**Synchronous servo motor with holding brake**

**Who needs it**
- Builders of small machine tools and robots need a compact feed-axis motor. It must hold its place with the power off and know its position at switch-on.
- It is a synchronous servo motor with holding brake, absolute multiturn encoder and two swivelling M23 connectors.

**Performance**
- 0.85 N m at stall, 3.4 N m peak, 380 W at 6,000 rpm.
- Brake holds at least 0.85 N m unpowered and releases at 24 V.
- Absolute position over at least 3,000 turns.
- Cogging at most 2% of stall torque, peak to peak.
- Bearing life 10,000 h at 6,000 rpm, with 170 N across the middle of the shaft end. No axial load.

**Must fit**
- Flange 55 mm square, pilot 40 j6 × 2.5 mm, four M5 screws on a 63 mm circle, fitted from the motor's side.
- Plain shaft end, 9 k6 × 20 mm. Hubs up to 30 mm across must reach its shoulder, in the flange plane.
- Drive: 400 V from a 600 V link, 2 A continuous, 9 A peak, EnDat encoder input.
- At most 220 mm long behind the flange face, 80 mm high above the shaft axis, and 2.3 kg.
- Each connector turns at least 240° by hand and withstands 8 N m.

**Environment**
- 0 to 40 °C, no fan, coolant splash.
- IP65 with both cables plugged in.
- The shaft seal can be changed with the motor closed.

**Business**
- 12,000 a year.
- Works cost at most 380 euros. New tools must pay back within two years.
- We are a motor maker. Our toolroom can build three new metal press tools for this project, and final assembly does no soldering.

The designer's answer:

### What the ratings ask for

At 6,000 rpm, or 628 rad/s, 380 W is 0.6 N m. Stall torque of 0.85 N m therefore sizes the heat, and 3.4 N m sizes the iron and the shaft. The drive's 2 A calls for at least 0.43 N m per ampere. The 170 N acts 10 mm in front of the flange face.

### The stack as outer wall

A sleeve round the stator is the usual layout. Inside a 55 mm square, a 3 mm sleeve leaves at most 2.5 mm of yoke behind the 22 mm slot floors at the flats. Half the flux of a 5.5 mm tooth needs 2.75 mm. So there is no sleeve: the 51 mm stack is the wall, clamped between aluminium ends by four M3 × 105 tie screws. At about 2 kN each, friction at 25 mm radius holds 4 × 2,000 × 0.15 × 0.025 = 30 N m, against 3.4 N m.

The corners are notched. Between the 9 mm flange and the brake housing, 68 mm of open notch admits the M5 screws and a bent key.

Three open rings at each end of the stack, bored to 50 mm, take 1.2 mm spigots on the neighbours. Each spigot is turned in one chucking with its bearing seat, which protects the 0.5 mm air gap.

### Nine coils against six poles

The rotor is 29 mm over its bandage and 50 mm long. Stall torque needs a gap shear of 0.85 / (2 × 33 cm³) = 13 kPa, reasonable without a fan. Magnets 2.7 mm thick drive about 0.95 T across the 0.8 mm magnetic gap. A tooth pitch of 10.5 mm feeding a 5.5 mm tooth then gives about 1.8 T.

One coil per tooth keeps the end turns to 3.6 mm beyond their insulation; overlapping coils would cost length. I estimate 0.88 N m at 1.8 A cold. With 0.49 N m/A, the voltage at full speed is 0.49 / √3 × 628 = 178 V, well under 400 V.

Nine teeth and six poles cog every 20°. Twisting the stator would bend the tie-screw holes, so the magnets stand in two rows 10° apart. The rear half of the rotor core is stacked face down, and one sheet serves both halves.

### A brake gap free of the housings

The bought brake holds 1 N m and works across a 0.2 mm gap. If the front bearing located the shaft, the stack's ±0.25 mm length tolerance would exceed that gap. The rear bearing therefore locates. The brake's pilot and the spacer behind its hub both bear on that bearing's front face. The two halves are gauged on the bench and one shim is picked.

The front bearing floats on two nested wave washers giving about 66 N, and an O-ring keeps its outer ring from creeping. The washers' room depends on stack length, so the stack is gauged, not counted.

### Bearings and shaft under the belt

Bearing centres are 117 mm apart and the load overhangs by 24.5 mm. The front 6001 carries 170 × 141.7 / 117.2 = 206 N, the rear 6000 about 36 N. With preload at its estimated upper limit of 92 N, the front equivalent load is 0.56 × 206 + 1.85 × 92 = 286 N. A 5.1 kN rating then gives about 16,000 h.

The C45 shaft is weakest at its 9 mm shoulder: 24 MPa bending and 24 MPa torsion, or 48 MPa combined. Tripled for the square shoulder's notch, that is 144 MPa, under the 250 MPa or so that C45 stands in rotating bending.

### Two rear housings and two connectors

One housing for brake and encoder would save a joint. But the channels for the upper tie screws, at (±24, 13.5) mm, would then run on to the rear face, where the cover's screws need the same corners, at (±24, 14.5) mm. I split it at the bearing wall. Each half carries the connector for what it contains, so connectors add no length.

A straight connector with the same barrel and cap would stand 31.5 + 10 + 43.5 = 85 mm above the axis, over the limit. Angled heads reach 71 mm. Corrugated friction rings hold their setting and slip at about 2.5 N m. The power head's 90° blocked sector faces the signal connector.

### Keeping coolant out

A 12 × 22 × 7 lip seal sits in the flange, pressed in from outside. Nitrile gaskets close the rear joints. Metal lands and spacers stop each at a sixth of squeeze, whatever the screw torque. Baking varnish closes the stack's seams, and flange sealant its end faces.

### Cores, plugs and earth

A ring-shaped board joins the coils and carries a phase socket, soldered in the winding shop. Final assembly uses only plugs, crimped contacts and a screwed earth lug. A moulded guard keeps wiring off shaft and armature. The temperature sensor's leads run through a 4 mm roof duct to the signal connector.

Varnish insulates the exposed sheets from each other, so a spring pin pressed through them into the shield earths the cut edges of all but the last. That one stays open: a longer pin must pass through it into a new hole in the brake housing.

### Tools that pay back

Two years are 24,000 motors, so each 1,000 euros of tooling costs 4 cents a motor. That favours die-casting the shield, two housings and cover in A380, with machining kept mostly to fits, faces and holes. The castings weigh roughly 0.45 kg; zinc would add over 0.6 kg and break the mass limit.

The three press tools are for stator, rotor and bearing retainer. One stator die makes all three stator sheets by changing punches. Insulators and guard are moulded in glass-filled PBT, shaped for plain two-part moulds. Shaft, spacer and balancing rings are turned. Tie screws are headed, because no stock M3 is that long. One gasket is cut from sheet; the other has tongues and is moulded. Brake, encoder, bearings and connectors are bought.

### Building on the shaft

The shaft stands on an anvil and everything is built up on it: rotor, front bearing, shield, wound stator, brake hub, brake housing, rear bearing. Pressing forces go into the shaft or the supported shield, never through the front bearing's balls. Encoder housing, encoder, connectors and cover follow. The seal goes in after the cover and can be drawn from outside once the hub is off.

### Check against the brief

- **Stall torque, 380 W and 2 A:** to be tested. Copper loss at stall is 3 × 1.8² × 4.5 = 44 W cold, more when hot, at 18 A/mm². This is the design's main risk. The winding's temperature at 40 °C must be worked out before release; if it is too high, the stack must grow, for which the mass limit leaves about 15 mm.
- **Peak 3.4 N m within 9 A:** to be tested; estimated 3.5 N m at 7.5 A cold.
- **6,000 rpm:** to be tested under load; the 178 V is without current.
- **Brake:** met by its rating, 1 N m unpowered, released at 24 V.
- **Absolute turns and EnDat:** met, 4,096 turns.
- **Cogging:** to be tested; estimated 0.011 N m, or 1.3%.
- **Bearing life:** met for fatigue, about 16,000 h at highest preload; grease life at the bearings' running temperature is still to be worked out.
- **Flange, screws and shaft end:** met: 55 mm square, pilot 40 j6 × 2.5 mm, 5.8 mm holes on 63 mm, shaft 9 k6 × 20 mm. All four M5 screws need a bent key, since the brake housing is in the way of a straight one.
- **Hub 30 mm:** met; the recess is 34 mm.
- **Length, height:** met, 195 of 220 mm and 71 of 80 mm.
- **Mass:** met, about 2.0 of 2.3 kg.
- **Swivel:** met, 270° each for 240° asked. The power head must be turned clear before the signal head makes its full swing.
- **8 N m on connectors:** to be tested. The stop lug sees 825 N on 1.8 × 2.6 mm, or 176 MPa, which is high for zinc. The connector's maker must prove the lug or enlarge it.
- **IP65 and 0 to 40 °C:** to be tested. The varnished stack is the doubtful seam, and the connector caps only guard threads. If the stack seeps, it needs a sealing coat outside.
- **Seal change:** met.
- **Press tools and soldering:** met, three tools and no soldering in final assembly.
- **Works cost and payback:** not costed. The sleeveless stack, shared stator die and castings serve them, but quotes for bought parts and tools must settle both.
- **Volume:** the processes suit 12,000 a year.

design.py (build123d, millimetres) builds the pieces and their assembly, and ends with product, the parts list, where each made piece names the folder of its shop programs. Part 1 of 3:

FILE: design.py
"""Synchronous servo motor, flange 55, 0.85 N m, with holding brake, multiturn encoder and two swivelling M23 connectors.

Pieces of the motor body have their own z along the shaft, x across and y upward; on_axis() stands them on the shaft line.
"""
import math
from collections import namedtuple

from build123d import *


# ---- Frame
SIDE = 55
HALF = SIDE / 2
NOTCH = 18  # the corner notches, which let a key reach the mounting screws, begin here
NOTCH_R = 3
EDGE_R, BLEND = 1.2, 0.8  # cast edges along the shaft, and across it
TOP = 31.5  # connector face above the shaft
DRAFT, LONG_DRAFT, CORE_DRAFT, LONG_CORE_DRAFT = 1, 0.7, 2.2, 1.4
STOCK = 0.4  # left on cast faces that are machined
LEAD = 0.4  # lead-in of bores and seats
PITCH = {2.5: 0.45, 3: 0.5}
CLEAR = {2.5: 2.9, 3: 3.4}

# ---- Drive shield: pilot 40 j6 and four holes on 63 for M5, as the flange of shaft height 28 has them
FLANGE_T, FLANGE_R = 9, 2
SHIELD_L = 26
PILOT_D, PILOT_L = 40, 2.5
MOUNT_CIRCLE, MOUNT_D = 63, 5.8
FLANGE_BREAK = 0.3  # on the rim of the flange face and both mouths of its holes, which the fitter's hand meets
RECESS_D = 34  # the pilot is a ring, so that a hub up to this size reaches the shaft's shoulder
ROOM_D = 48.2  # room for the end windings
REGISTER_D, REGISTER_L, REGISTER_PLAY = 50, 1.2, 0.04  # spigots of shield and brake housing in the stack, each turned with its bearing seat
SHIELD_FLOOR, HUB_D, HUB_END = 4.5, 33, 18.5
SEAL_D, SEAL_L, SEAL_X, SEAL_STOP_D = 22, 7, 0.5, 18  # shaft seal DIN 3760, pressed in from outside to behind the shaft's shoulder
SEAL_END = SEAL_X + SEAL_L
SPRING_X, FRONT_BEARING_X, FLOAT_PLAY = 8.5, 10.5, 0.02
SPRING_ID, SPRING_OD, SPRING_T, SPRING_FREE = 21.2, 27.6, 0.25, 2.8  # of each wave washer
SPRINGS, SPRING_SQUEEZE = 2, 0.15  # they lie nested, and preload the bearings with 66 N
CREEP_X, CREEP_ORING = 14.5, 27.5  # an O-ring in the seat keeps the floating ring from creeping round in the aluminium
Bearing = namedtuple("Bearing", "bore outside width inner_ring outer_ring")
FRONT_BEARING = Bearing(12, 28, 8, 17.1, 17.7)  # 6001, floating
REAR_BEARING = Bearing(10, 26, 8, 15.1, 15.7)  # 6000 C3, locating

# ---- Stator: nine teeth
SHEET, STATOR_SHEETS = 0.5, 102
STACK_L = SHEET * STATOR_SHEETS  # sets the wave washers' room, so it is gauged under the press and held within 0.25 by toothed sheets more or less
END_SHEETS = 3  # at each end of the stack; they are open rings that take the spigots
TOOTH_SHEETS = STATOR_SHEETS - 2 * END_SHEETS
TEETH_X, TEETH_L = SHIELD_L + SHEET * END_SHEETS, SHEET * TOOTH_SHEETS
TEETH_END = TEETH_X + TEETH_L
RIB = 0.15  # every second sheet stands back by this, which ribs the stack
TEETH, BORE_D, TOOTH_W = 9, 30, 5.5
SLOT_MOUTH, SLOT_NECK, SLOT_IN, SLOT_OUT, SLOT_R, SLOT_FLOOR_R = 2, 15.7, 16.4, 22, 0.6, 1.3
TIE_OUT, TIE_IN = 24, 13.5
TIE_L, TIE_SHANK_D, TIE_THREAD_L = 105, 2.68, 12  # M3, longer than any stock screw
TIES = [(TIE_OUT, TIE_IN), (-TIE_OUT, TIE_IN), (TIE_IN, -TIE_OUT), (-TIE_IN, -TIE_OUT)]
STACKING_HOLES = [(TIE_OUT, -TIE_IN), (-TIE_OUT, -TIE_IN)]  # for the pins of the bonding fixture
DOWEL, SPRING_PIN = STACKING_HOLES
DOWEL_D, DOWEL_L, DOWEL_IN, DOWEL_PLAY, DOWEL_FIT = 3, 10, 5, 0.1, 0.02  # a pin, pressed home in the brake housing, clocks it on the stack
SPRING_PIN_D, SPRING_PIN_L, SPRING_PIN_WALL, SPRING_PIN_SLIT, SPRING_PIN_HOLE_L = 3, 55, 0.6, 0.3, 6
PEG_R, PEG_D, PEG_L = 22.7, 1.2, 1.5  # pegs of the end insulators
LINER_T, LINER_LIP = 0.25, 0.4  # the liner covers the pole shoes, and stands out into the slot's mouth by this
WEDGE_BACK, WEDGE_W, WEB_T = 16.9, 5.1, 0.5  # the wedge shuts the slot over the liner's lips, and its web parts the two phases
RING_ID, RING_OD, RING_H, RING_DRAFT = 44.6, 46.8, 10, 0.6  # end insulator
SPOKE_T, GUARD_IN, GUARD_W, GUARD_H = 2.5, 15.2, 7.6, 6.5  # SPOKE_T is also the creepage from the end turns to the iron
POST_IN, POST_W, STUD_R, STUD_D, STUD_PLAY = 20.6, 2.2, 21.5, 1.5, 0.1  # three posts carry the board; their studs take the push of the plug
HOOK_W, HOOK_TIP, HOOK_H, BOARD_FLAT = 3.2, 21.7, 1.5, 22.1  # three hooks click over flats on its rim
HOOK_GAP_ARC, HOOK_GAP_FROM = 20, 3  # each stands in a gap of the ring
SHUT_OFF = 4  # the hooks' flanks lean by this, because the mould's halves shut on each other in line with them
COIL_IN, COIL_OUT, COIL_END, COIL_GAP, TURNS = 17, 20.5, 3.6, 0.35, 68
COIL_L = TEETH_L + 2 * (SPOKE_T + COIL_END)
WIRE_R, WIRE_ANGLE, WIRE_D = 20, 10, 0.4  # coil ends, over their enamel
BOARD_ID, BOARD_OD, BOARD_T = 18, 46.4, 1.6
HOOK_Z = RING_H + BOARD_T + 0.05
SOCKET_Y, SOCKET_PITCH, SOCKET_PIN, SOCKET_DRILL, WIRE_DRILL = 11.2, 4.2, 0.9, 1.2, 0.7
SOCKET_W, SOCKET_H, SOCKET_FOOT, SOCKET_FROM, SOCKET_TO = 13.8, 6, 0.8, 12.8, 21.5
PHASE_PLUG, PLUG_NOSE, PLUG_BODY = (SOCKET_W - 2, SOCKET_H - 2), 6, 5
SENSOR_COIL, SENSOR_HOLE_R, SENSOR_HOLE_D = 2, 12, 3
SENSOR, SENSOR_LEAD_D = (4.2, 3.4, 2.6), 1.2  # over the two sleeves that give sensor and leads reinforced insulation
PLATE_L, PLATE_W, PLATE_T, PLATE_R, PLATE_X = 41.5, 28, 0.2, 1, 28  # rating plate

# ---- Brake housing
HOUSING_X = SHIELD_L + STACK_L
HOUSING_L = 55.5
STEP_L, SEAM = 2, 0.6  # its front end has the outline of the stack, with a rebate at the seam
BOX_END = 34.3  # the upper corners are full as far as this
FOOT = (20.4, -19.4)  # its lower corners are notched less deeply than the stack's
LOFT, LOFT_WING, LOFT_L = (15.8, 23.8), (25.2, 10.6), 44
ROOF_SAVER, ROOF_SAVER_AT, ROOF_SAVER_L = (10, 4.6), (9.5, 27.3), 13
REGISTER_ARCS = [(212, 328), (30, 47), (133, 150)]  # the spigot stands where the room is round
SAVER, SAVER_AT, SAVER_L = (6.4, 10.6), (21.8, 24.6), 27
RECESS, RECESS_RIM = 0.6, 1.8
TIE_SEAT, TIE_ROOM = 47.5, 3.3
WALL_Z = 49  # front of the bearing wall
SPIGOT_D, SPIGOT_L, SPIGOT_PLAY = 38, 3, 0.04
REAR_SEAT_D = REAR_BEARING.outside - 0.01  # M6; one bore through the wall centres both the bearing and the brake
NIP = 0.25  # the bearing stands out of the wall by this, so that the retainer clamps it against the brake's pilot at any width
LAND_D = 41.2  # the encoder housing seats on this land, which sets the squeeze of its gasket
BRAKE_SEAT_D = 38.6
REAR_FACE = HOUSING_L + SPIGOT_L
WALL_SCREW_R = 16  # brake and retainer screws take turns on this circle
DUCT, DUCT_D = (0, 26.5), 4  # through the roof, from one connector's opening to the other's; it passes the sensor leads with their contacts
BUSH_BORE, BUSH_L, BUSH_PRESS, BUSH_COLLAR_D, BUSH_COLLAR_T = 3.4, 7, 0.04, 5, 0.6  # lines the duct's mouth, where the swivel stirs the leads
POWER_X, POWER_WAY_D = 94.7, 21
EARTH, EARTH_Y, EARTH_LEDGE = (6.3, 99), 27.6, (3.2, 95.5)  # earth screw on a ledge under the connector
TERMINAL_T, TERMINAL_AT, TERMINAL_H = 0.8, (-3.4, -3.6), 3.5  # its ring terminal and the place of the barrel
RETAINER_T, RETAINER_ID, RETAINER_FLAT, RETAINER_R = 1.2, 22, 13.4, 8  # three-cornered, to clear the heads of the brake screws

# ---- Encoder housing, gaskets and cover
SEAM_GAP, COVER_GAP = 1, 2
SEAM_SQUEEZE, SQUEEZE = 0.1, 0.2  # of the two gaskets, 50 Shore, on each face: a sixth in all
SPACER_ID, SPACER_OD = 2.7, 4.5  # the cover screws clamp through spacers in the gasket
ENCODER_X = HOUSING_X + HOUSING_L + SEAM_GAP
ENCODER_L = 29.5
FLOOR_T = 5.5
WINDOW, WINDOW_R, WINDOW_L, TONGUE_T = (14.6, 22.2), 3.35, 10, 0.9
WINDOWS = [WINDOW, (-WINDOW[0], WINDOW[1])]
CORNER_SAVER, CORNER_SAVER_AT, CORNER_SAVER_L = (4.1, 10.4), (14.45, 24.6), 13.5
FLOOR_SCREWS = [(6.3, -22), (-6.3, -22)]
FLOOR_SPOT_D, FLOOR_SPOT = 5.5, 0.3  # spot faces DIN 974 take the cast fillet from under their heads
COUPLING_R = 21.8
COVER_SCREW = (24, 14.5)
COVER_SCREWS = [(i * COVER_SCREW[0], j * COVER_SCREW[1]) for j in (1, -1) for i in (1, -1)]
WALL, INNER_R, CHANNEL, WING, WING_TIP = 2.2, 21.3, 9.3, 11, 9  # room for the encoder and its cores
SIGNAL_X, SIGNAL_WAY_D = 148, 17
COVER_X = ENCODER_X + ENCODER_L + COVER_GAP
COVER_L, COVER_FLANGE, COVER_TOP, COVER_DRAFT = 30, 4.5, 26.6, 1.3
BULGE_ROOT, BULGE_TIP = 12.6, 10
PINS = [(x, y - 0.9) for x, y in WINDOWS]
PIN_D, PIN_L, PIN_IN = 3, 10, 5

# ---- Rotor: six poles
SHAFT_END_D, SHAFT_END_L = 9, 20  # 9 k6 x 20 to a square shoulder in the flange plane, with a centre hole DIN 332 DS M3
COLLAR_D, CORE_SEAT_D, WAIST_D, HUB_SEAT_D, STUB_D = 16.5, 14, 13.8, 12, 6
SLIP_D = 11.9  # 12 h11: the seal's land and the spacer's seat, which the front bearing and the hub pass freely
FIT = 0.01  # oversize of the bearing and hub seats
POLES, ROTOR_SHEETS, CORE_D, MAGNET_D, MAGNET_ARC, BANDAGE_D = 6, 100, 23, 28.4, 45, 29
SKEW = 180 / math.lcm(POLES, TEETH)  # the two halves of the rotor stand half a cog apart: cogging is 0.011 N m from peak to peak
CORE_L = SHEET * ROTOR_SHEETS
CORE_X = SHIELD_L + (STACK_L - CORE_L) / 2
NIB_W, NIB_H, GLUE = 2.8, 0.8, 0.03
BALANCE_D, BALANCE_T, BALANCE_PRESS = 28, 3.5, 0.04
KEY, KEYWAY_W, KEY_DEPTH, HUB_KEY_L = 4, 3.98, 2.5, 8  # parallel keys DIN 6885 in keyways P9; the core's is a size small, to spare its yoke
BRAKE_D, BRAKE_L, BRAKE_BORE, BRAKE_GAP = 38, 20, 19, 0.2
ARMATURE_T, HUB_FLANGE_T, BRAKE_HUB_D, BRAKE_HUB_L = 2.5, 2.3, 17.5, 12
POLE_W, POTTING, BRAKE_THREAD, PILOT_BORE = 2.5, 0.8, 8, 22.4
BRAKE_COLLAR_D, BRAKE_COLLAR_Z, BRAKE_COLLAR_W = 41, 3.5, 3
OUTLET_W, OUTLET_L, OUTLET_TOP, BRAKE_LEAD_Y, BRAKE_LEAD_D = 4.8, 6, 22.3, 21.3, 1  # where the brake's own leads leave it
BRAKE_PIN_L, BRAKE_PIN_IN = 8, 4  # clocks the brake on the wall
HUB_FLANGE_D, RIVET_R, RIVET_D, RIVET_H = 30, 12, 3.6, 0.8
BRAKE_X = HOUSING_X + WALL_Z - BRAKE_L
HUB_X = BRAKE_X - BRAKE_GAP - ARMATURE_T - HUB_FLANGE_T
WALL_END = HOUSING_X + REAR_FACE
NUT_X = WALL_END + NIP
REAR_BEARING_X = NUT_X - REAR_BEARING.width
BRAKE_PILOT_L = REAR_BEARING_X - BRAKE_X - BRAKE_L
# The brake's pilot and the spacer behind its hub both bear on the rear bearing's front face, so no size of housing or shaft is in the gap.
# Before the housing goes on, pole face to pilot end and armature face to spacer end are gauged, and the loose shim is picked to suit.
SHIM_T, SHIM_OD, SHIM_PLAY = 0.3, 18, 0.06  # DIN 988, from 0.1 to 0.5 in steps of 0.05
SHIM_X = HUB_X + BRAKE_HUB_L
SLEEVE_D, SLEEVE_L = 14.5, REAR_BEARING_X - SHIM_X - SHIM_T  # the spacer
NUT_THREAD, NUT_PITCH, NUT_D, NUT_FACE_D, NUT_T, NUT_SLOT = 10, 0.75, 18, 13.5, 4, (3, 2)  # KM0 clamps hub, shim, spacer and inner ring
UNDERCUT_D, UNDERCUT_X, UNDERCUT_W = 8.8, NUT_X - 1, 2 * NUT_PITCH  # the thread's relief
STUB_X, TAIL_X, CENTRE_THREAD, CENTRE_CONE_D = 140, 150, 8, 4.2
SHAFT_BREAK, RAMP = 0.3, 0.5
SHAFT_STEPS = [  # diameter, and where it ends
    (SHAFT_END_D, 0), (SLIP_D, FRONT_BEARING_X - RAMP), (FRONT_BEARING.bore + FIT, FRONT_BEARING_X + FRONT_BEARING.width),
    (COLLAR_D, CORE_X - BALANCE_T), (CORE_SEAT_D, CORE_X + CORE_L + BALANCE_T + RAMP), (WAIST_D, HUB_X), (HUB_SEAT_D + FIT, SHIM_X),
    (SLIP_D, REAR_BEARING_X - RAMP), (REAR_BEARING.bore + FIT, NUT_X), (NUT_THREAD, STUB_X), (STUB_D, TAIL_X)]
KEYWAYS = [(CORE_X + CORE_L / 2, CORE_L, CORE_SEAT_D), (HUB_X + BRAKE_HUB_L / 2, HUB_KEY_L, HUB_SEAT_D)]  # middle, length, seat

# ---- Brake guard: a tube and a cup that wall the wiring room off from shaft and armature
BOARD_X = TEETH_END + RING_H
CUP_X, CUP_BORE, CUP_WALL, CUP_PLAY, TUBE_BORE, TUBE_D = 98, 38.6, 1.1, 0.5, 16, 19.4

# ---- Encoder and plugs, catalogue sizes
ENCODER_D, ENCODER_FROM, ENCODER_TO, ENCODER_BOARD_T, TAB_T = 36.5, 2.5, 36, 1.2, 0.5
HOLLOW_D, HOLLOW_FROM, HOLLOW_TO, KEYHOLE_D = 10, 1.5, 21, 6.6
TAB_W, TAB_H, TAB_END = 6, 8, 2.3
CHIPS = [((0, -10), (7, 7, 1)), ((10, 0), (4, 5, 1.5))]
WIDE_PLUG, WIDE_AT, WIDE_PITCH = (9.8, 3.4), (0, 9), 1.27
SMALL_NOSE, SMALL_BODY, SOCKET_WALL, PLUG_PLAY = 3, 3.5, 0.6, 0.1
LATCH_H, LATCH_FROM, LATCH_TO = 0.4, 0.3, 0.8  # the barb on a nose: its height, and its ends as shares of the nose

# ---- Connectors: rotatable angled M23 receptacles, bought with their rings, inserts, contacts and caps
# place, flange side, hole pitch, screw and its length, neck, barrel height and length, label field, swing, swivel range, pin, pins (radius, angle)
Connector = namedtuple("Connector", "x side holes screw screw_l d height barrel field swing turns pin pins")
POWER = Connector(POWER_X, 28, 22.6, 3, 8, 25.8, 15.5, 25, 17, -32, (-270, 0), 2, [(4.8, 30 + 60 * k) for k in range(6)])
SIGNAL = Connector(SIGNAL_X, 26, 20, 2.5, 8, 24.6, 15, 20.7, 6, 0, (-135, 135), 1,
                   [(6.1, 90 + 360 * (k + 0.5) / 11) for k in range(11)] + [(3, 90 + 72 * k) for k in range(5)] + [(0, 0)])
BASE_H, BASE_SEAT, BASE_R, BASE_CONE = 10, 3.8, 2.5, 38
SWIVEL_D, SWIVEL_PLAY, SWIVEL_L, NECK_BORE = 16, 0.08, 9.9, 11.4
RING_ROOM_D, RING_ROOM_H = 18.6, 2.2
SNAP_ID, SNAP_OD, SNAP_T, SNAP_ROOT = 15, 17, 1, 13.8  # the ring sinks into its groove in the bore and springs out under it
BASE_ORING, CORD, GLAND_H, GLAND_W = 22, 1, 0.8, 1.4
SWIVEL_ORING, SWIVEL_CORD, SWIVEL_ROOT, SWIVEL_GLAND_W, GLAND_Z = 13.5, 1.5, 13.7, 2, -6.3  # only seals
# A corrugated tolerance ring holds the head's setting and bonds it to the flange: 14 waves of 170 N slip at about 2.5 N m.
GRIP_ROOT, GRIP_W, GRIP_T, GRIP_Z, GRIP_WAVES, GRIP_SQUEEZE = 14.6, 4, 0.25, -4.6, 14, 0.1  # its crests are drawn that far into the bore
LUG_ID, LUG_D, LUG_H, LUG_ARC, LUG_PLAY = 17.6, 21.2, 2.6, 40, 0.25  # stop of the swivel, for 8 N m
SNAP_Z = RING_ROOM_H - BASE_H - 0.05
COLLAR_H, BEAD, BACK, RIDGE_W, RIDGE_END, BAND_X = 3, 0.2, 1, 8, 4, 12.5
MITRE_TOP, BACK_H, BACK_W, FACET = (-0.78, 0.76), 0.88, 0.55, (-0.64, 0.87)  # the faceted back, in radii of the barrel
FIELD, FIELD_TILT, FIELD_DEPTH = (13, 6.3), 38, 0.35  # a sunk field on each shoulder of the barrel
THREAD_D, NOSE_L = 23, 14.5  # M23 x 1 for the nut of the machine's cable plug
INSERT_D, INSERT_L, INSERT_BASE, INSERT_WALL, INSERT_PLAY, SKIRT_L, INDEX_W = 20, 16, 3, 1.1, 0.15, 2.5, 2
ARM_R, ARM_T, ARM_W, ARM_L, BARB_R, BARB_L = 8.45, 1, 3.4, 8.5, 9.1, 2.2  # two latch arms hold the insert
CATCH_R, CATCH_W, CATCH_PLAY = 9.35, 2.8, 0.2  # their groove in the barrel
# Each power contact has a chamber of its own, 4 longer than its barrel and its tip: 7 or more in air between contacts, 5 to the shell.
CHAMBER_D, CHAMBER_L, CHAMBER_WALL = 3.7, 9, 0.8
EARTH_LEAD = 2  # the earth pin is longer by this, so that it makes first and breaks last
LEAF_T, LEAF_W, LEAF_FROM, LEAF_BOW = 0.3, 2.4, -3, (9, -7)  # earths the power elbow through a slot in its chamber; drawn 0.3 into the barrel
PIN_OUT, PIN_TAIL, PIN_HOLE, PIN_CLIP, PIN_CLIP_L = 9, 5, 0.5, 0.3, 1.8  # the hole is this much over the pin
BUNDLE_D, BUNDLE_Z = 7.5, 2  # the cores in the neck
SLACK_R, SLACK_LEAD, SLACK_FROM, SLACK_END = 5.5, 10, 10, 570  # the spare length of the power cores lies coiled in the barrel
CAP_L, CAP_RIM_L, CAP_RIM, CAP_RIBS, CAP_RIB_W, CAP_PLAY = 18.5, 4.2, 0.8, 28, 2, 0.06
NUBS, NUB_ARC, NUB_D, NUB_Z, RELIEF_D, RELIEF_W = 3, 30, 22.3, 2, 22.1, 2  # the cap clicks into a groove behind the thread
CAP_MOUTH_D, CAP_WALL, CAP_RECESS = 19, 1.25, 2
CAP_SKIRT, CAP_GUIDE = 0.95, 2  # both skirts are this thin behind a short guide, so that the caps pull off with about 30 N

# ---- Screws: thread and length
CAP_SCREWS = {"Brake": (2.5, 16), "Retainer": (2.5, 6), "Window": (2.5, 25), "Floor": (2.5, 10), "Coupling": (2.5, 5), "Encoder": (3, 16), "Earth": (3, 5),
              "Power base": (POWER.screw, POWER.screw_l), "Signal base": (SIGNAL.screw, SIGNAL.screw_l)}
BUTTON_SCREW = (2.5, 12)
HEADS = {(2.5, False): (4.5, 2.5, 2), (3, False): (5.5, 3, 2.5), (2.5, True): (4.7, 1.4, 1.5)}  # diameter, height, key
SOCKET_SHARE = 0.55

LOW = (Align.CENTER, Align.CENTER, Align.MIN)
HIGH = (Align.CENTER, Align.CENTER, Align.MAX)


def tan(degrees):
    return math.tan(math.radians(degrees))


def polar(radius, degrees):
    return radius * math.cos(math.radians(degrees)), radius * math.sin(math.radians(degrees))


def turned(point, degrees):
    c, s = polar(1, degrees)
    return (point[0] * c - point[1] * s, point[0] * s + point[1] * c, *point[2:])


def mirrored(half):
    """The corners of a symmetric outline, from those of its right half."""
    return half + [(-x, y, r) for x, y, r in reversed(half)]


def rounded(corners, plane=Plane.XY):
    """A sketch through corners (x, y, radius)."""
    with BuildSketch() as sketch:
        Polygon(*[c[:2] for c in corners], align=None)
        for x, y, r in corners:
            if r:
                fillet(sketch.vertices().sort_by_distance((x, y, 0))[0], r)
    face = sketch.face()
    return plane * (face if face.normal_at().Z > 0 else -face)


def section(*points):
    """Half a section (radius, z), to be revolved about z."""
    return rounded([(*p, 0)[:3] for p in points], Plane.XZ)


def sector(inner, outer, start, end):
    with BuildSketch() as sketch:
        with BuildLine():
            arcs = [CenterArc((0, 0), r, start, end - start) for r in (inner, outer)]
            Line(arcs[0] @ 0, arcs[1] @ 0)
            Line(arcs[0] @ 1, arcs[1] @ 1)
        make_face()
    return sketch.sketch


def cross(half=HALF, notch=NOTCH, top=None):
    """The square with notched corners that runs through the motor."""
    top = top or half
    return mirrored([(notch, -half, EDGE_R), (notch, -notch, NOTCH_R), (half, -notch, EDGE_R),
                     (half, notch, EDGE_R), (notch, notch, NOTCH_R), (notch, top, EDGE_R + (top > half) * STOCK * 2)])


def drill_depth(d, depth):
    return depth + 1.6 * PITCH[d]


def tapped(d, depth):
    """A blind thread and its tap drill, downward from z = 0."""
    with BuildPart() as hole:
        Cylinder(d / 2, depth, align=HIGH)
        Cylinder((d - PITCH[d]) / 2, drill_depth(d, depth), align=HIGH)
    return hole.part


def square(side):
    return [(i * side / 2, j * side / 2) for i, j in ((1, 1), (-1, 1), (-1, -1), (1, -1))]


def top_plane(z, y=TOP):
    """The connector face of a housing; its x runs along the shaft."""
    return Plane((0, y, z), x_dir=(0, 0, 1), z_dir=(0, 1, 0))


TOOTH_ANGLES = [90 + 360 / TEETH * k for k in range(TEETH)]
SLOT_ANGLES = [a + 180 / TEETH for a in TOOTH_ANGLES]
PEGS = [polar(PEG_R, a) for a in TOOTH_ANGLES[::3]]
STUDS = [polar(STUD_R, a) for a in TOOTH_ANGLES[::3]]
HOOK_ANGLES = SLOT_ANGLES[1::3]
MOUNTS = [polar(MOUNT_CIRCLE / 2, 45 + 90 * k) for k in range(4)]
BRAKE_SCREWS = [polar(WALL_SCREW_R, 30 + 120 * k) for k in range(3)]
RETAINER_SCREWS = [polar(WALL_SCREW_R, 90 + 120 * k) for k in range(3)]
BRAKE_PIN = (WALL_SCREW_R, 0)
COUPLING_SCREWS = [(COUPLING_R, 0), (-COUPLING_R, 0)]
WIRE_ENDS = [[polar(WIRE_R, a + side * WIRE_ANGLE) for side in (-1, 1)] for a in TOOTH_ANGLES]
SOCKET_PINS = [(k * SOCKET_PITCH, SOCKET_Y) for k in (1, 0, -1)]
SENSOR_HOLE = polar(SENSOR_HOLE_R, TOOTH_ANGLES[SENSOR_COIL])
TIE_THREAD, JOINT_THREAD, RETAINER_THREAD, COVER_THREAD, EARTH_THREAD = 8, 5.5, 5.5, 6.5, 7


def base_thread(c):
    return c.screw_l - BASE_SEAT + 1.6 * PITCH[c.screw]


# ---------------------------------------------------------------- castings of the body
def rough_spigot(d, z, length):
    """A spigot as cast, with stock, draft and a fillet at its root."""
    r = d / 2 + STOCK
    return section((0, z - length / 3), (r + 1.2, z - length / 3), (r + 1.2, z), (r + 0.2, z, 0.8), (r, z + length), (0, z + length))


def metal_saver(size, depth):
    """A blind pocket that thins a heavy place, downward from z = 0."""
    with BuildPart() as saver:
        with BuildSketch():
            RectangleRounded(*size, 2)
        extrude(amount=-depth, taper=CORE_DRAFT - 0.2)
        fillet(saver.faces().sort_by(Axis.Z)[0].edges(), 0.7)
    return saver.part


def register(face, way):
    """(radius, z) of a spigot in the stack, from its end to the joint face at that z."""
    r, end = (REGISTER_D - REGISTER_PLAY) / 2, face + way * REGISTER_L
    return [(r - SHAFT_BREAK, end), (r, end - way * SHAFT_BREAK), (r, face)]


def shield_core():
    """What the die's core leaves free round the bearing hub and inside it."""
    mouth, front, recess = SHIELD_L + REGISTER_L + STOCK, -PILOT_L - STOCK, RECESS_D / 2 - STOCK
    depth, hub = mouth - SHIELD_FLOOR, HUB_END - SHIELD_FLOOR
    seat, seal, stop, lean = FRONT_BEARING.outside / 2 - STOCK, SEAL_D / 2 - STOCK, SEAL_STOP_D / 2 - STOCK, tan(CORE_DRAFT + 1)
    with BuildPart() as core:
        revolve(section((0, front), (recess + 0.1, front), (recess - 0.2, SEAL_X - STOCK, 0.8), (seal, SEAL_X - STOCK),
                        (seal - SEAL_L * lean, SEAL_END - STOCK, 0.8), (stop - 0.2, SEAL_END - STOCK),
                        (stop, SPRING_X + STOCK), (seat - 9 * lean, SPRING_X + STOCK, 0.8), (seat, HUB_END),
                        (HUB_D / 2, HUB_END, 0.8), (HUB_D / 2 + hub * lean, SHIELD_FLOOR, 1.5),
                        (ROOM_D / 2 - depth * tan(CORE_DRAFT), SHIELD_FLOOR, 1.5), (ROOM_D / 2, mouth), (0, mouth)), Axis.Z)
    return core.part


def shield_casting():
    with BuildPart() as casting:
        with BuildSketch(Plane.XY.offset(-STOCK)):
            RectangleRounded(SIDE, SIDE, FLANGE_R)
        extrude(amount=FLANGE_T + STOCK, taper=DRAFT)
        fillet(casting.faces().sort_by(Axis.Z)[-1].edges(), BLEND)
        extrude(rounded(cross(), Plane.XY.offset(-STOCK)), SHIELD_L + 2 * STOCK, taper=DRAFT)
        revolve(rough_spigot(PILOT_D, -STOCK, -PILOT_L), Axis.Z)
        with BuildSketch(Plane.XY.offset(SHIELD_L + STOCK)):
            Circle(REGISTER_D / 2 + STOCK + 0.1)
        extrude(amount=REGISTER_L, taper=4)
        add(shield_core(), mode=Mode.SUBTRACT)
    return casting.part


SEAL_BORE = [(RECESS_D / 2 + LEAD, -PILOT_L), (RECESS_D / 2, LEAD - PILOT_L), (RECESS_D / 2, SEAL_X),
             (SEAL_D / 2 + LEAD, SEAL_X), (SEAL_D / 2, SEAL_X + LEAD), (SEAL_D / 2, SEAL_END), (SEAL_STOP_D / 2, SEAL_END)]
FLOAT_R = (FRONT_BEARING.outside + FLOAT_PLAY) / 2
SHIELD_BORE = [(SEAL_STOP_D / 2, SPRING_X), (FLOAT_R, SPRING_X), (FLOAT_R, HUB_END - LEAD), (FLOAT_R + LEAD, HUB_END)]


def make_drive_shield():
    with BuildPart() as shield:
        add(shield_casting())
        revolve(section((0, SHIELD_L + REGISTER_L), *register(SHIELD_L, 1), (SIDE, SHIELD_L), (SIDE, SIDE), (0, SIDE)), Axis.Z, mode=Mode.SUBTRACT)
        revolve(section((0, -PILOT_L), (PILOT_D / 2 - LEAD, -PILOT_L), (PILOT_D / 2, LEAD - PILOT_L), (PILOT_D / 2, 0), (SIDE, 0), (SIDE, -SIDE), (0, -SIDE)),
                Axis.Z, mode=Mode.SUBTRACT)
        revolve(section((0, -PILOT_L), *SEAL_BORE, *SHIELD_BORE, (0, HUB_END)), Axis.Z, mode=Mode.SUBTRACT)
        with Locations((0, 0, CREEP_X)):
            Cylinder(FRONT_BEARING.outside / 2 + GLAND_H, GLAND_W, mode=Mode.SUBTRACT)
        flange_face = shield.faces().filter_by(Plane.XY).filter_by_position(Axis.Z, -STOCK / 2, STOCK / 2)[0]
        chamfer(flange_face.outer_wire().edges(), FLANGE_BREAK)
        with Locations(Plane.XY.offset(FLANGE_T), Plane((0, 0, 0), z_dir=(0, 0, -1))):
            with Locations(*MOUNTS):
                CounterSinkHole(MOUNT_D / 2, MOUNT_D / 2 + FLANGE_BREAK, FLANGE_T, 90)
        with Locations(Plane.XY.offset(SHIELD_L)):
            with Locations(*TIES):
                add(tapped(3, TIE_THREAD), mode=Mode.SUBTRACT)
            with Locations(SPRING_PIN):
                CounterSinkHole(SPRING_PIN_D / 2, SPRING_PIN_D / 2 + LEAD, SPRING_PIN_HOLE_L, 90)
    return shield.part


CAST_TOP = TOP + STOCK / 2 + HOUSING_L * tan(LONG_DRAFT)
HOUSING_PARTING, CORES_MEET = STEP_L + BLEND, (WALL_Z + REAR_FACE) / 2


def housing_core():
    """Room for the end windings, the board and the brake, and the rough bearing seat behind it."""
    mouth, seat = -REGISTER_L - STOCK, REAR_BEARING.outside / 2 - STOCK
    floor_r = ROOM_D / 2 - (WALL_Z + REGISTER_L) * tan(LONG_CORE_DRAFT)
    with BuildPart() as core:
        revolve(section((0, mouth), (ROOM_D / 2, mouth), (floor_r, WALL_Z - STOCK, 1), (seat, WALL_Z - STOCK), (seat - 0.35, CORES_MEET), (0, CORES_MEET)), Axis.Z)
        # squared off at the top and the sides, to thin the walls there
        for corners in ([(LOFT[0], 0, 1.5), (*LOFT, 2)], [(LOFT_WING[0], -LOFT_WING[1], 2), (*LOFT_WING, 2)]):
            extrude(rounded(mirrored(corners), Plane.XY.offset(-STOCK)), LOFT_L, taper=LONG_CORE_DRAFT)
    with BuildPart() as rear:
        revolve(section((0, CORES_MEET), (seat - 0.35, CORES_MEET), (seat, REAR_FACE + STOCK), (0, REAR_FACE + STOCK)), Axis.Z)
    return core.part, rear.part


def power_way():
    """The opening under the power connector, with a ledge in one quarter for the earth screw."""
    face = top_plane(POWER_X - HOUSING_X, CAST_TOP)
    ledge_x, ledge_y = EARTH_LEDGE[1] - POWER_X, EARTH_LEDGE[0]
    with BuildPart() as way:
        with BuildSketch(face):
            Circle(POWER_WAY_D / 2 + 0.4)
        extrude(amount=TOP / 2 - CAST_TOP, taper=CORE_DRAFT)
        ledge = [(ledge_x, ledge_y, 1.5), (SIDE, ledge_y, 0), (SIDE, SIDE, 0), (ledge_x, SIDE, 0)]
        extrude(rounded(ledge, top_plane(POWER_X - HOUSING_X, EARTH_Y)), -TOP / 2, taper=-CORE_DRAFT, mode=Mode.SUBTRACT)
    return way.part


def housing_recess(side):
    """The sunk field in the wall of an upper rear corner."""
    with BuildPart() as recess:
        z0, z1, y0 = BOX_END + 0.3, HOUSING_L - RECESS_RIM, NOTCH + NOTCH_R
        with BuildSketch(Plane((side * (NOTCH - RECESS), (y0 + TOP - 2) / 2, (z0 + z1) / 2), x_dir=(0, 0, 1), z_dir=(side, 0, 0))):
            RectangleRounded(z1 - z0 - 1, TOP - 2 - y0, 1)
        extrude(amount=RECESS + 0.4, taper=-20)
    return recess.part


def housing_casting():
    parting, long = Plane.XY.offset(HOUSING_PARTING), HOUSING_L + STOCK - HOUSING_PARTING
    lower = [(FOOT[0], -HALF, 2), (*FOOT, 1), (HALF, FOOT[1], 1.5)]
    wall, full = NOTCH + long * tan(LONG_DRAFT), mirrored(lower + [(HALF, CAST_TOP, 2.4)])
    with BuildPart() as casting:
        extrude(rounded(full, parting), BOX_END - HOUSING_PARTING, taper=LONG_DRAFT)
        fillet(casting.faces().sort_by(Axis.Z)[-1].edges(), BLEND)
        extrude(rounded(full, parting), -BLEND, taper=4)
        fillet(casting.faces().sort_by(Axis.Z)[0].edges(), BLEND - 0.1)
        extrude(rounded(mirrored(lower + [(HALF, wall, 1.5), (wall, wall, NOTCH_R - 1), (wall, CAST_TOP, 2.4)]), parting), long, taper=LONG_DRAFT)
        extrude(rounded(cross(HALF - RIB, NOTCH), parting), SEAM - HOUSING_PARTING, taper=3)
        extrude(rounded(cross(HALF - SEAM, NOTCH - SEAM), Plane.XY.offset(SEAM)), -SEAM - STOCK, taper=4)
        for arc in REGISTER_ARCS:
            extrude(Plane.XY.offset(-STOCK) * sector(ROOM_D / 2 - 1, REGISTER_D / 2 + STOCK + 0.1, *arc), -REGISTER_L, taper=4)
        # channels for the heads of the tie screws and their key
        for x, y in TIES:
            out_x, out_y = math.copysign(1, x), math.copysign(1, y)
            x0, y0, x1, y1 = x - out_x * TIE_ROOM, y - out_y * TIE_ROOM, out_x * (HALF + 1), out_y * (HALF + 1 if y < 0 else wall + 1)
            extrude(rounded([(x0, y0, TIE_ROOM), (x1, y0, 0), (x1, y1, 0), (x0, y1, 0)], Plane.XY.offset(HOUSING_L + STOCK)),
                    TIE_SEAT - HOUSING_L - STOCK, taper=CORE_DRAFT, mode=Mode.SUBTRACT)
        revolve(rough_spigot(LAND_D, HOUSING_L + STOCK, SEAM_GAP), Axis.Z)
        revolve(rough_spigot(SPIGOT_D, HOUSING_L + STOCK + SEAM_GAP, SPIGOT_L - SEAM_GAP), Axis.Z)
        # the full upper corners and the roof are cored out from behind
        with Locations(*[(side * SAVER_AT[0], SAVER_AT[1], BOX_END) for side in (1, -1)]):
            add(metal_saver(SAVER, SAVER_L), mode=Mode.SUBTRACT)
        with Locations(*[(side * ROOF_SAVER_AT[0], ROOF_SAVER_AT[1], HOUSING_L + STOCK) for side in (1, -1)]):
            add(metal_saver(ROOF_SAVER, ROOF_SAVER_L), mode=Mode.SUBTRACT)
        add([*housing_core(), power_way(), housing_recess(1), housing_recess(-1)], mode=Mode.SUBTRACT)
    return casting.part


HOUSING_BORE = [(REAR_SEAT_D / 2 + LEAD, WALL_Z), (REAR_SEAT_D / 2, WALL_Z + LEAD), (REAR_SEAT_D / 2, REAR_FACE - LEAD), (REAR_SEAT_D / 2 + LEAD, REAR_FACE)]
DUCT_L = HOUSING_X + HOUSING_L - POWER_X - POWER_WAY_D / 2 + 1
SPIGOT_R = (SPIGOT_D - SPIGOT_PLAY) / 2
HOUSING_END = [(SPIGOT_R - LEAD, REAR_FACE), (SPIGOT_R, REAR_FACE - LEAD), (SPIGOT_R, HOUSING_L + SEAM_GAP), (LAND_D / 2, HOUSING_L + SEAM_GAP), (LAND_D / 2, HOUSING_L)]


def make_brake_housing():
    with BuildPart() as housing:
        add(housing_casting())
        revolve(section((0, -REGISTER_L), *register(0, -1), (SIDE, 0), (SIDE, -SIDE), (0, -SIDE)), Axis.Z, mode=Mode.SUBTRACT)
        split(bisect_by=top_plane(0), keep=Keep.BOTTOM)
        revolve(section((0, REAR_FACE), *HOUSING_END, (SIDE, HOUSING_L), (SIDE, 2 * SIDE), (0, 2 * SIDE)), Axis.Z, mode=Mode.SUBTRACT)
        Cylinder(BRAKE_SEAT_D / 2, WALL_Z, align=LOW, mode=Mode.SUBTRACT)
        revolve(section((0, WALL_Z), *HOUSING_BORE, (0, REAR_FACE)), Axis.Z, mode=Mode.SUBTRACT)
        with Locations(*TIES):
            Hole(CLEAR[3] / 2, TIE_SEAT + 0.1)
        with Locations(DOWEL):
            Hole((DOWEL_D - DOWEL_FIT) / 2, DOWEL_IN)
        with Locations(Plane.XY.offset(HOUSING_L)):
            with Locations(*WINDOWS, *FLOOR_SCREWS):
                add(tapped(2.5, JOINT_THREAD), mode=Mode.SUBTRACT)
            with Locations(DUCT):
                Hole(DUCT_D / 2, DUCT_L)
        with Locations(Plane.XY.offset(REAR_FACE)):
            with Locations(*BRAKE_SCREWS):
                Hole(CLEAR[2.5] / 2, REAR_FACE - WALL_Z + 1)
            with Locations(BRAKE_PIN):
                Hole((DOWEL_D + DOWEL_PLAY) / 2, REAR_FACE - WALL_Z + 1)
            with Locations(*RETAINER_SCREWS):
                add(tapped(2.5, RETAINER_THREAD), mode=Mode.SUBTRACT)
        with Locations(top_plane(POWER_X - HOUSING_X)):
            with Locations(*square(POWER.holes)):
                add(tapped(POWER.screw, base_thread(POWER)), mode=Mode.SUBTRACT)
        with Locations(top_plane(EARTH[1] - HOUSING_X, EARTH_Y)):
            with Locations((0, EARTH[0])):
                Cylinder(3 / 2, EARTH_THREAD, align=HIGH, mode=Mode.SUBTRACT)
    return housing.part


def encoder_room(wing, wing_tip, bottom):
    """The room round the encoder: a channel on top for its cores, wings for its coupling.."""
    out, low = HALF - WALL, NOTCH - WALL
    shoulder = math.sqrt(INNER_R ** 2 - CHANNEL ** 2)
    return mirrored([(low, -bottom, 2.5), (low, -wing, 3), (out, -wing_tip, 2.5), (out, wing_tip, 2.5), (NOTCH, wing, 2),
                     (CHANNEL, shoulder, 2), (CHANNEL, COVER_TOP - WALL, 2.5)])


HOUSING_ROOM = encoder_room(WING, WING_TIP, HALF - WALL)
COVER_ROOM = encoder_room(BULGE_ROOT - WALL + 0.4, BULGE_TIP - WALL + 0.6, HALF - WALL)
ENCODER_CAST_TOP = TOP + STOCK / 2 + (ENCODER_L + 2 * STOCK) * tan(DRAFT)
FLOOR_DUCT_L = SIGNAL_X - SIGNAL_WAY_D / 2 - ENCODER_X + 1.5


def encoder_housing_core():
    with BuildPart() as core:
        extrude(rounded(HOUSING_ROOM, Plane.XY.offset(ENCODER_L + STOCK)), FLOOR_T - ENCODER_L - STOCK, taper=CORE_DRAFT - 0.2)
        fillet(core.faces().sort_by(Axis.Z)[0].edges(), 0.6)
    return core.part


def signal_way():
    with BuildPart() as way:
        with BuildSketch(top_plane(SIGNAL_X - ENCODER_X, ENCODER_CAST_TOP)):
            Circle(SIGNAL_WAY_D / 2)
        extrude(amount=INNER_R - ENCODER_CAST_TOP, taper=CORE_DRAFT + 1)
    return way.part


def rough_window(side):
    with BuildPart() as window:
        extrude(Plane.XY.offset(ENCODER_L + STOCK) * window_slot(WINDOW_R - 0.3, side, NOTCH + 1.2), -WINDOW_L, taper=CORE_DRAFT + 1)
    return window.part


def encoder_housing_casting():
    with BuildPart() as casting:
        extrude(rounded(cross(HALF, NOTCH + 0.2, ENCODER_CAST_TOP), Plane.XY.offset(ENCODER_L + STOCK)), -ENCODER_L - 2 * STOCK, taper=DRAFT)
        with BuildSketch(Plane.XY.offset(FLOOR_T)):
            Circle(SPIGOT_D / 2 - STOCK)
        extrude(amount=-FLOOR_T - STOCK, taper=4, mode=Mode.SUBTRACT)
        add([encoder_housing_core(), signal_way(), rough_window(1), rough_window(-1)], mode=Mode.SUBTRACT)
        # the upper corners are cored out from the front
        with Locations(*[Location((side * CORNER_SAVER_AT[0], CORNER_SAVER_AT[1], -STOCK), (180, 0, 0)) for side in (1, -1)]):
            add(metal_saver(CORNER_SAVER, CORNER_SAVER_L), mode=Mode.SUBTRACT)
    return casting.part


def window_slot(radius, side, reach):
    """A slot round a window's screw, open to the side of the housing."""
    x, y = WINDOW
    with BuildSketch() as slot:
        with Locations((side * x, y)):
            Circle(radius)
        with Locations((side * (x + reach) / 2, y)):
            Rectangle(reach - x, 2 * radius)
    return slot.sketch


def make_encoder_housing():
    with BuildPart() as housing:
        add(encoder_housing_casting())
        split(bisect_by=Plane.XY, keep=Keep.TOP)
        split(bisect_by=Plane.XY.offset(ENCODER_L), keep=Keep.BOTTOM)
        split(bisect_by=top_plane(0), keep=Keep.BOTTOM)
        revolve(section((0, 0), (SPIGOT_D / 2 + LEAD, 0), (SPIGOT_D / 2, LEAD), (SPIGOT_D / 2, FLOOR_T), (0, FLOOR_T)), Axis.Z, mode=Mode.SUBTRACT)
        for side in (1, -1):
            extrude(Plane.XY.offset(ENCODER_L) * window_slot(WINDOW_R, side, NOTCH + 1), -WINDOW_L, mode=Mode.SUBTRACT)
        with Locations(*WINDOWS):
            Hole(CLEAR[2.5] / 2, ENCODER_L - WINDOW_L + 1)
        with Locations(*FLOOR_SCREWS):
            Hole(CLEAR[2.5] / 2, FLOOR_T + 1)
            with Locations((0, 0, FLOOR_T - FLOOR_SPOT)):
                Cylinder(FLOOR_SPOT_D / 2, ENCODER_L, align=LOW, mode=Mode.SUBTRACT)
        with Locations(*COUPLING_SCREWS):
            Hole(2.5 / 2, FLOOR_T + 1)
        with Locations(DUCT):
            Hole(DUCT_D / 2, FLOOR_DUCT_L)
        # the top edge that stands over the cover is broken
        extrude(rounded([(TOP - BLEND, ENCODER_L, 0), (TOP, ENCODER_L, 0), (TOP, ENCODER_L - BLEND, 0)], Plane.YZ), HALF, both=True, mode=Mode.SUBTRACT)
        with Locations(Plane.XY.offset(ENCODER_L)):
            with Locations(*COVER_SCREWS):
                add(tapped(2.5, COVER_THREAD), mode=Mode.SUBTRACT)
        with Locations(top_plane(SIGNAL_X - ENCODER_X)):
            with Locations(*square(SIGNAL.holes)):
                add(tapped(SIGNAL.screw, base_thread(SIGNAL)), mode=Mode.SUBTRACT)
    return housing.part


def cover_core():
    with BuildPart() as core:
        extrude(rounded(COVER_ROOM, Plane.XY.offset(-STOCK)), COVER_L - WALL + STOCK, taper=CORE_DRAFT - 0.3)
        fillet(core.faces().sort_by(Axis.Z)[-1].edges(), 0.8)
    return core.part


def cover_casting():
    parting = Plane.XY.offset(-STOCK)
    bulge = [(NOTCH, -BULGE_ROOT, 1.5), (HALF, -BULGE_TIP, 2), (HALF, BULGE_TIP, 2), (NOTCH, BULGE_ROOT, 1.5)]
    ears = [(NOTCH, 2 - HALF, 2), (NOTCH, -NOTCH, NOTCH_R), (HALF, -NOTCH, EDGE_R)]
    with BuildPart() as flange:
        extrude(rounded(mirrored(ears + [(x, -y, r) for x, y, r in reversed(ears)]), parting), COVER_FLANGE + STOCK, taper=COVER_DRAFT)
        fillet(flange.faces().sort_by(Axis.Z)[-1].edges(), BLEND)
    with BuildPart() as casting:
        extrude(rounded(mirrored([(NOTCH, -HALF, 2), *bulge, (NOTCH, COVER_TOP, 2)]), parting), COVER_L + STOCK, taper=COVER_DRAFT)
        fillet(casting.faces().sort_by(Axis.Z)[-1].edges(), EDGE_R)
        add(flange.part)
        add(cover_core(), mode=Mode.SUBTRACT)
    return casting.part


def make_end_cover():
    with BuildPart() as cover:
        add(cover_casting())
        split(bisect_by=Plane.XY, keep=Keep.TOP)
        with Locations(*COVER_SCREWS):
            Hole(CLEAR[2.5] / 2, COVER_FLANGE + 1)
        with Locations(*PINS):
            Hole((PIN_D - DOWEL_FIT) / 2, PIN_IN + 1)
    return cover.part


def housing_gasket_corners():
    """The window screws stay outside the seal, in notches; the floor screws and the duct lie inside it."""
    edge, (x, y), half, land = NOTCH - 0.4, WINDOW, 1.6, LAND_D / 2 + 0.3
    right = cross(HALF - 0.7, edge, TOP - 0.3)[:6]
    right[4] = (edge, edge, 2)
    right[5:5] = [(edge, y - half, 0), (x - half, y - half, 1.5), (x - half, y + half, 1.5), (edge, y + half, 0)]
    low_x, low_y = FLOOR_SCREWS[0][0] + half, FLOOR_SCREWS[0][1] - half
    neck, flank, duct = land * math.sqrt(2) - low_x, land * tan(22.5), BUSH_COLLAR_D / 2 + 0.2
    return mirrored(right), mirrored([(low_x, low_y, 0.8), (low_x, -neck, 0.8), (land, -flank, land - 1), (land, flank, land - 1),
                                      (flank, land, 8), (duct, land, 0.8), (duct, DUCT[1] + duct, 2)])


def make_housing_gasket():
    outside, opening = housing_gasket_corners()
    with BuildPart() as gasket:
        with BuildSketch():
            add(rounded(outside))
            add(rounded(opening), mode=Mode.SUBTRACT)
        extrude(amount=SEAM_GAP + 2 * SEAM_SQUEEZE)
    return gasket.part


def make_cover_gasket():
    """Two tongues line the windows of the encoder housing and hold the gasket while the cover goes on."""
    with BuildPart() as gasket:
        extrude(rounded(cross(HALF - 0.1, NOTCH + 0.1, HALF - 0.3)), COVER_GAP + 2 * SQUEEZE)
        extrude(rounded(HOUSING_ROOM), COVER_GAP + 2 * SQUEEZE, mode=Mode.SUBTRACT)
        for side in (1, -1):
            extrude(window_slot(WINDOW_R, side, NOTCH - 0.1), 2 * SQUEEZE - WINDOW_L)
            extrude(window_slot(WINDOW_R - TONGUE_T, side, NOTCH + 1), -WINDOW_L, mode=Mode.SUBTRACT)
        with Locations(*COVER_SCREWS):
            Hole(SPACER_OD / 2 - 0.1)
        with Locations(*PINS):
            Hole(PIN_D / 2)
    return gasket.part


RETAINER_CORNERS = [(*polar(2 * RETAINER_FLAT, 90 + 120 * k), RETAINER_R) for k in range(3)]


def make_bearing_retainer():
    with BuildPart() as retainer:
        extrude(rounded(RETAINER_CORNERS), RETAINER_T)
        Hole(RETAINER_ID / 2)
        with Locations(*RETAINER_SCREWS):
            Hole(CLEAR[2.5] / 2)
    return retainer.part


def make_duct_bush():
    bore, out, collar = BUSH_BORE / 2, (DUCT_D + BUSH_PRESS) / 2, BUSH_COLLAR_D / 2
    with BuildPart() as bush:
        revolve(section((bore, 0), (collar - 0.3, -BUSH_COLLAR_T), (collar, -BUSH_COLLAR_T), (collar, 0), (out, 0),
                        (out, BUSH_L - LEAD), (out - 0.1, BUSH_L), (bore, BUSH_L)), Axis.Z)
    return bush.part


def make_rating_plate():
    with BuildPart() as plate:
        with BuildSketch():
            RectangleRounded(PLATE_L, PLATE_W, PLATE_R)
        extrude(amount=PLATE_T)
    return plate.part


# ---------------------------------------------------------------- stator
def slot_half_width(radius):
    """Between the parallel flanks of two teeth."""
    return radius * tan(180 / TEETH) - TOOTH_W / 2 / math.cos(math.pi / TEETH)


def slot_corners():
    """A slot along +x, from its mouth in the bore."""
    half = [(BORE_D / 2 - 1, SLOT_MOUTH / 2, 0), (SLOT_NECK, SLOT_MOUTH / 2, 0.3), (SLOT_IN, slot_half_width(SLOT_IN), SLOT_R), (SLOT_OUT, slot_half_width(SLOT_OUT), SLOT_FLOOR_R)]
    return [(x, -y, r) for x, y, r in half] + half[::-1]

def stator_sheet(back):
    with BuildPart() as sheet:
        with BuildSketch():
            add(rounded(cross(HALF - back, NOTCH - back)))
            Circle(BORE_D / 2, mode=Mode.SUBTRACT)
            with PolarLocations(0, TEETH, SLOT_ANGLES[0]):
                add(rounded(slot_corners()), mode=Mode.SUBTRACT)
            for places, d in ((TIES, CLEAR[3]), (STACKING_HOLES, DOWEL_D + DOWEL_PLAY), (PEGS, PEG_D + 0.1)):
                with Locations(*places):
                    Circle(d / 2, mode=Mode.SUBTRACT)
        extrude(amount=SHEET)
    return sheet.part


def make_stator_lamination():
    return stator_sheet(0)


def make_narrow_lamination():
    return stator_sheet(RIB)


def make_end_lamination():
    with BuildPart() as sheet:
        add(stator_sheet(0))
        Hole(REGISTER_D / 2)
    return sheet.part


SHOE_ANGLE = math.degrees(math.atan2(slot_half_width(SLOT_IN) - SLOT_MOUTH / 2, SLOT_IN - SLOT_NECK))


def on_shoe(inset, along):
    """A place that far off the back of a pole shoe, measured along it from the slot's mouth."""
    x, y = turned((along, -inset), SHOE_ANGLE)
    return SLOT_NECK + x, SLOT_MOUTH / 2 + y


def liner_corners(inset):
    """A face of the liner, that far inside the slot's walls."""
    side, out, (x, y), (dx, dy) = inset / math.cos(math.pi / TEETH), SLOT_OUT - inset, on_shoe(inset, 0), polar(1, SHOE_ANGLE)
    fold = (slot_half_width(x) - side - y) / (dy - dx * tan(180 / TEETH))
    half = [(*on_shoe(inset, -LINER_LIP), 0), (*on_shoe(inset, fold), SLOT_R - inset), (out, slot_half_width(out) - side, SLOT_FLOOR_R - inset)]
    return [(x, -y, r) for x, y, r in half] + half[::-1]


def make_slot_liner():
    """It stands out of the teeth all round at both ends, so that no wire comes near a punched edge."""
    with BuildPart() as liner:
        extrude(rounded(liner_corners(0) + liner_corners(LINER_T)[::-1], Plane.XY.offset(-SPOKE_T)), TEETH_L + 2 * SPOKE_T)
    return liner.part


def make_slot_wedge():
    """A T in section, as long as the coils with their end turns."""
    edge = on_shoe(LINER_T, (WEDGE_W / 2 - on_shoe(LINER_T, 0)[1]) / polar(1, SHOE_ANGLE)[1])
    half = [(*on_shoe(LINER_T, -LINER_LIP), 0), (*edge, 0), (WEDGE_BACK, WEDGE_W / 2, 0), (WEDGE_BACK, WEB_T / 2, 0), (SLOT_OUT - LINER_T, WEB_T / 2, 0)]
    with BuildPart() as wedge:
        extrude(rounded([(x, -y, r) for x, y, r in half] + half[::-1]), COIL_L / 2, both=True)
    return wedge.part


def tooth_cap(end):
    """The outline of a tooth along +x, as far as end."""
    half = [(GUARD_IN, GUARD_W / 2, 0), (GUARD_IN + 0.5, GUARD_W / 2, 0), (SLOT_IN + 0.1, TOOTH_W / 2, 0), (end, TOOTH_W / 2, 0)]
    return rounded([(x, -y, r) for x, y, r in half] + half[::-1])


def between_hook_flanks(profile):
    """A section revolved from one leaning flank of a hook to the other, about +x."""
    top = HOOK_Z + HOOK_H
    flanks = mirrored([(HOOK_W / 2 + top * tan(SHUT_OFF), 0, 0), (HOOK_W / 2, top, 0)])
    with BuildPart() as strip:
        revolve(Rot(0, 0, -HOOK_GAP_ARC / 2) * profile, Axis.Z, HOOK_GAP_ARC)
        extrude(rounded(flanks, Plane.YZ), RING_OD, mode=Mode.INTERSECT)
    return strip.part


def make_end_insulator():
    """A ring with posts and hooks for the board, and a cap with a guard for each tooth."""
    inner, outer, catch, lean = RING_ID / 2, RING_OD / 2, HOOK_Z, tan(RING_DRAFT)
    top = catch + HOOK_H
    hook = between_hook_flanks(section((inner, 0), (outer, 0), (outer - top * lean, top), (BOARD_FLAT + 0.4, top),
                                       (HOOK_TIP + 0.02, catch + 0.4), (HOOK_TIP, catch), (inner - catch * lean, catch)))
    with BuildPart() as insulator:
        revolve(section((inner, 0), (outer, 0), (outer - RING_H * lean, RING_H), (inner + RING_H * lean, RING_H)), Axis.Z)
        for a in HOOK_ANGLES:
            gap = Plane.XY.offset(top) * sector(HOOK_TIP - 1, outer + 1, a - HOOK_GAP_ARC / 2, a + HOOK_GAP_ARC / 2)
            extrude(gap, HOOK_GAP_FROM - top, taper=RING_DRAFT, mode=Mode.SUBTRACT)
        with PolarLocations(0, len(HOOK_ANGLES), HOOK_ANGLES[0]):
            add(hook)
        for end, height in ((inner + 0.4, SPOKE_T), (COIL_IN - 0.1, GUARD_H)):
            with BuildSketch():
                with PolarLocations(0, TEETH, TOOTH_ANGLES[0]):
                    add(tooth_cap(end))
            extrude(amount=height, taper=DRAFT)
        with BuildSketch():
            with PolarLocations(POST_IN, len(STUDS), TOOTH_ANGLES[0]):
                Rectangle(inner + 0.6 - POST_IN, POST_W, align=(Align.MIN, Align.CENTER))
        extrude(amount=RING_H, taper=RING_DRAFT)
        with Locations(*[(x, y, RING_H) for x, y in STUDS]):
            Cone(STUD_D / 2, STUD_D / 2 - 0.02, BOARD_T, align=LOW)
            with Locations((0, 0, BOARD_T)):
                Cone(STUD_D / 2 - 0.02, STUD_D / 2 - 0.3, 0.6, align=LOW)
        with Locations(*PEGS):
            Cone(PEG_D / 2 - 0.1, PEG_D / 2, PEG_L, align=HIGH)
    return insulator.part


def make_coil():
    """The turns round the tooth along +x, with both ends drawn out to the board."""
    length = TEETH_L + 2 * SPOKE_T
    with BuildPart() as coil:
        for radius in (COIL_IN, COIL_OUT):
            with BuildSketch(Plane.YZ.offset(radius)):
                RectangleRounded(2 * (radius * tan(180 / TEETH) - COIL_GAP), COIL_L, 3)
        loft()
        Box(SIDE, TOOTH_W + 2 * LINER_T, length, mode=Mode.SUBTRACT)
        with Locations(*[(*polar(WIRE_R, side * WIRE_ANGLE), length / 2) for side in (-1, 1)]):
            Cylinder(WIRE_D / 2, RING_H - SPOKE_T + BOARD_T + 0.5, align=LOW)
    return coil.part


def make_winding_board():
    with BuildPart() as board:
        with BuildSketch():
            Circle(BOARD_OD / 2)
            Circle(BOARD_ID / 2, mode=Mode.SUBTRACT)
            with PolarLocations(BOARD_FLAT, len(HOOK_ANGLES), HOOK_ANGLES[0]):
                Rectangle(BOARD_OD, BOARD_OD, align=(Align.MIN, Align.CENTER), mode=Mode.SUBTRACT)
        extrude(amount=BOARD_T)
        for places, d in ((sum(WIRE_ENDS, []), WIRE_DRILL), (SOCKET_PINS, SOCKET_DRILL), ([SENSOR_HOLE], SENSOR_HOLE_D), (STUDS, STUD_D + STUD_PLAY)):
            with Locations(*places):
                Hole(d / 2)
    return board.part


CUP_FLOOR = CUP_X - BOARD_X - BOARD_T
CUP_L = BRAKE_X + BRAKE_COLLAR_Z - CUP_PLAY - BOARD_X - BOARD_T


def make_brake_guard():
    """Its tube sits in the board's bore and its cup laps over the brake, whose collar shuts it in."""
    pilot, tube_r, cup, floor, lean = (BOARD_ID - STUD_PLAY) / 2, TUBE_D / 2, CUP_BORE / 2, CUP_FLOOR, tan(0.6)
    neck, rim = tube_r + floor * lean, cup + (CUP_L - floor) * lean
    with BuildPart() as guard:
        revolve(section((TUBE_BORE / 2, -BOARD_T), (pilot - SHAFT_BREAK, -BOARD_T), (pilot, SHAFT_BREAK - BOARD_T), (pilot, 0), (tube_r, 0),
                        (neck, floor, 0.5), (cup + CUP_WALL, floor, 1.4), (rim + CUP_WALL, CUP_L), (rim + LEAD, CUP_L), (rim, CUP_L - 2 * LEAD),
                        (cup, floor + CUP_WALL, 0.4), (neck - CUP_WALL, floor + CUP_WALL, 1.5), (tube_r - CUP_WALL, 1.5), (TUBE_BORE / 2 + 0.03, 0.6)), Axis.Z)
    return guard.part


def make_phase_socket():
    """Right-angle header, three ways at 4.2, on two feet; its mouth looks up at the power connector."""
    middle = SOCKET_FOOT + SOCKET_H / 2
    with BuildPart() as socket:
        with Locations((0, (SOCKET_FROM + SOCKET_TO) / 2, SOCKET_FOOT)):
            Box(SOCKET_W, SOCKET_TO - SOCKET_FROM, SOCKET_H, align=LOW)
        with Locations(*[(x * (SOCKET_W / 2 - 1), SOCKET_FROM + 2, 0) for x in (1, -1)]):
            Box(2, 4, SOCKET_FOOT, align=LOW)
        with Locations(Plane((0, SOCKET_TO, middle), x_dir=(-1, 0, 0), z_dir=(0, 1, 0))):
            add(plug_room(*PHASE_PLUG, PLUG_NOSE), mode=Mode.SUBTRACT)
        with Locations(*[(x, y, -BOARD_T - 0.8) for x, y in SOCKET_PINS]):
            Cylinder(SOCKET_PIN / 2, BOARD_T + 0.8 + middle, align=LOW)
        with Locations(*[(x, y - SOCKET_PIN / 2, middle) for x, y in SOCKET_PINS]):
            Box(SOCKET_PIN + 0.1, SOCKET_FROM - SOCKET_Y + 1, SOCKET_PIN, align=(Align.CENTER, Align.MIN, Align.CENTER))
    return socket.part


def keyed(width, height):
    """The nose of a plug: one corner is cut off, so that it goes in one way round."""
    w, h, cut = width / 2, height / 2, height / 3
    return rounded([(-w, -h, 0), (w, -h, 0), (w, h - cut, 0), (w - cut, h, 0), (-w, h, 0)])


def plug_room(width, height, nose):
    """The mouth of a socket, downward from z = 0, with a window for the plug's barb."""
    with BuildPart() as room:
        extrude(keyed(width + PLUG_PLAY, height + PLUG_PLAY), -nose)
        with Locations((0, height / 2, PLUG_PLAY - LATCH_FROM * nose)):
            Box(width / 3 + 2 * PLUG_PLAY, 3, (LATCH_TO - LATCH_FROM) * nose + PLUG_PLAY, align=HIGH)
    return room.part


def plug(width, height, nose, length, ways):
    with BuildPart() as shell:
        Box(width + 0.8, height + 0.4, length, align=LOW)
        extrude(keyed(width, height), -nose)
        barb = [(height / 2, -LATCH_TO * nose, 0), (height / 2 + LATCH_H, -LATCH_FROM * nose, 0), (height / 2, -LATCH_FROM * nose, 0)]
        extrude(rounded(barb, Plane.YZ), width / 6, both=True)
        with Locations(*[(x, y, length) for x, y in ways]):
            Hole(min(height / 3, 1.1) if len(ways) < 4 else 0.45, 1)
    return shell.part


WIDE_WAYS = [((k - 2.5) * WIDE_PITCH, row * WIDE_PITCH / 2) for row in (1, -1) for k in range(6)]
PHASE_WAYS = [(x, 0) for x, _ in SOCKET_PINS]


def make_phase_plug():
    return plug(*PHASE_PLUG, PLUG_NOSE, PLUG_BODY, PHASE_WAYS)
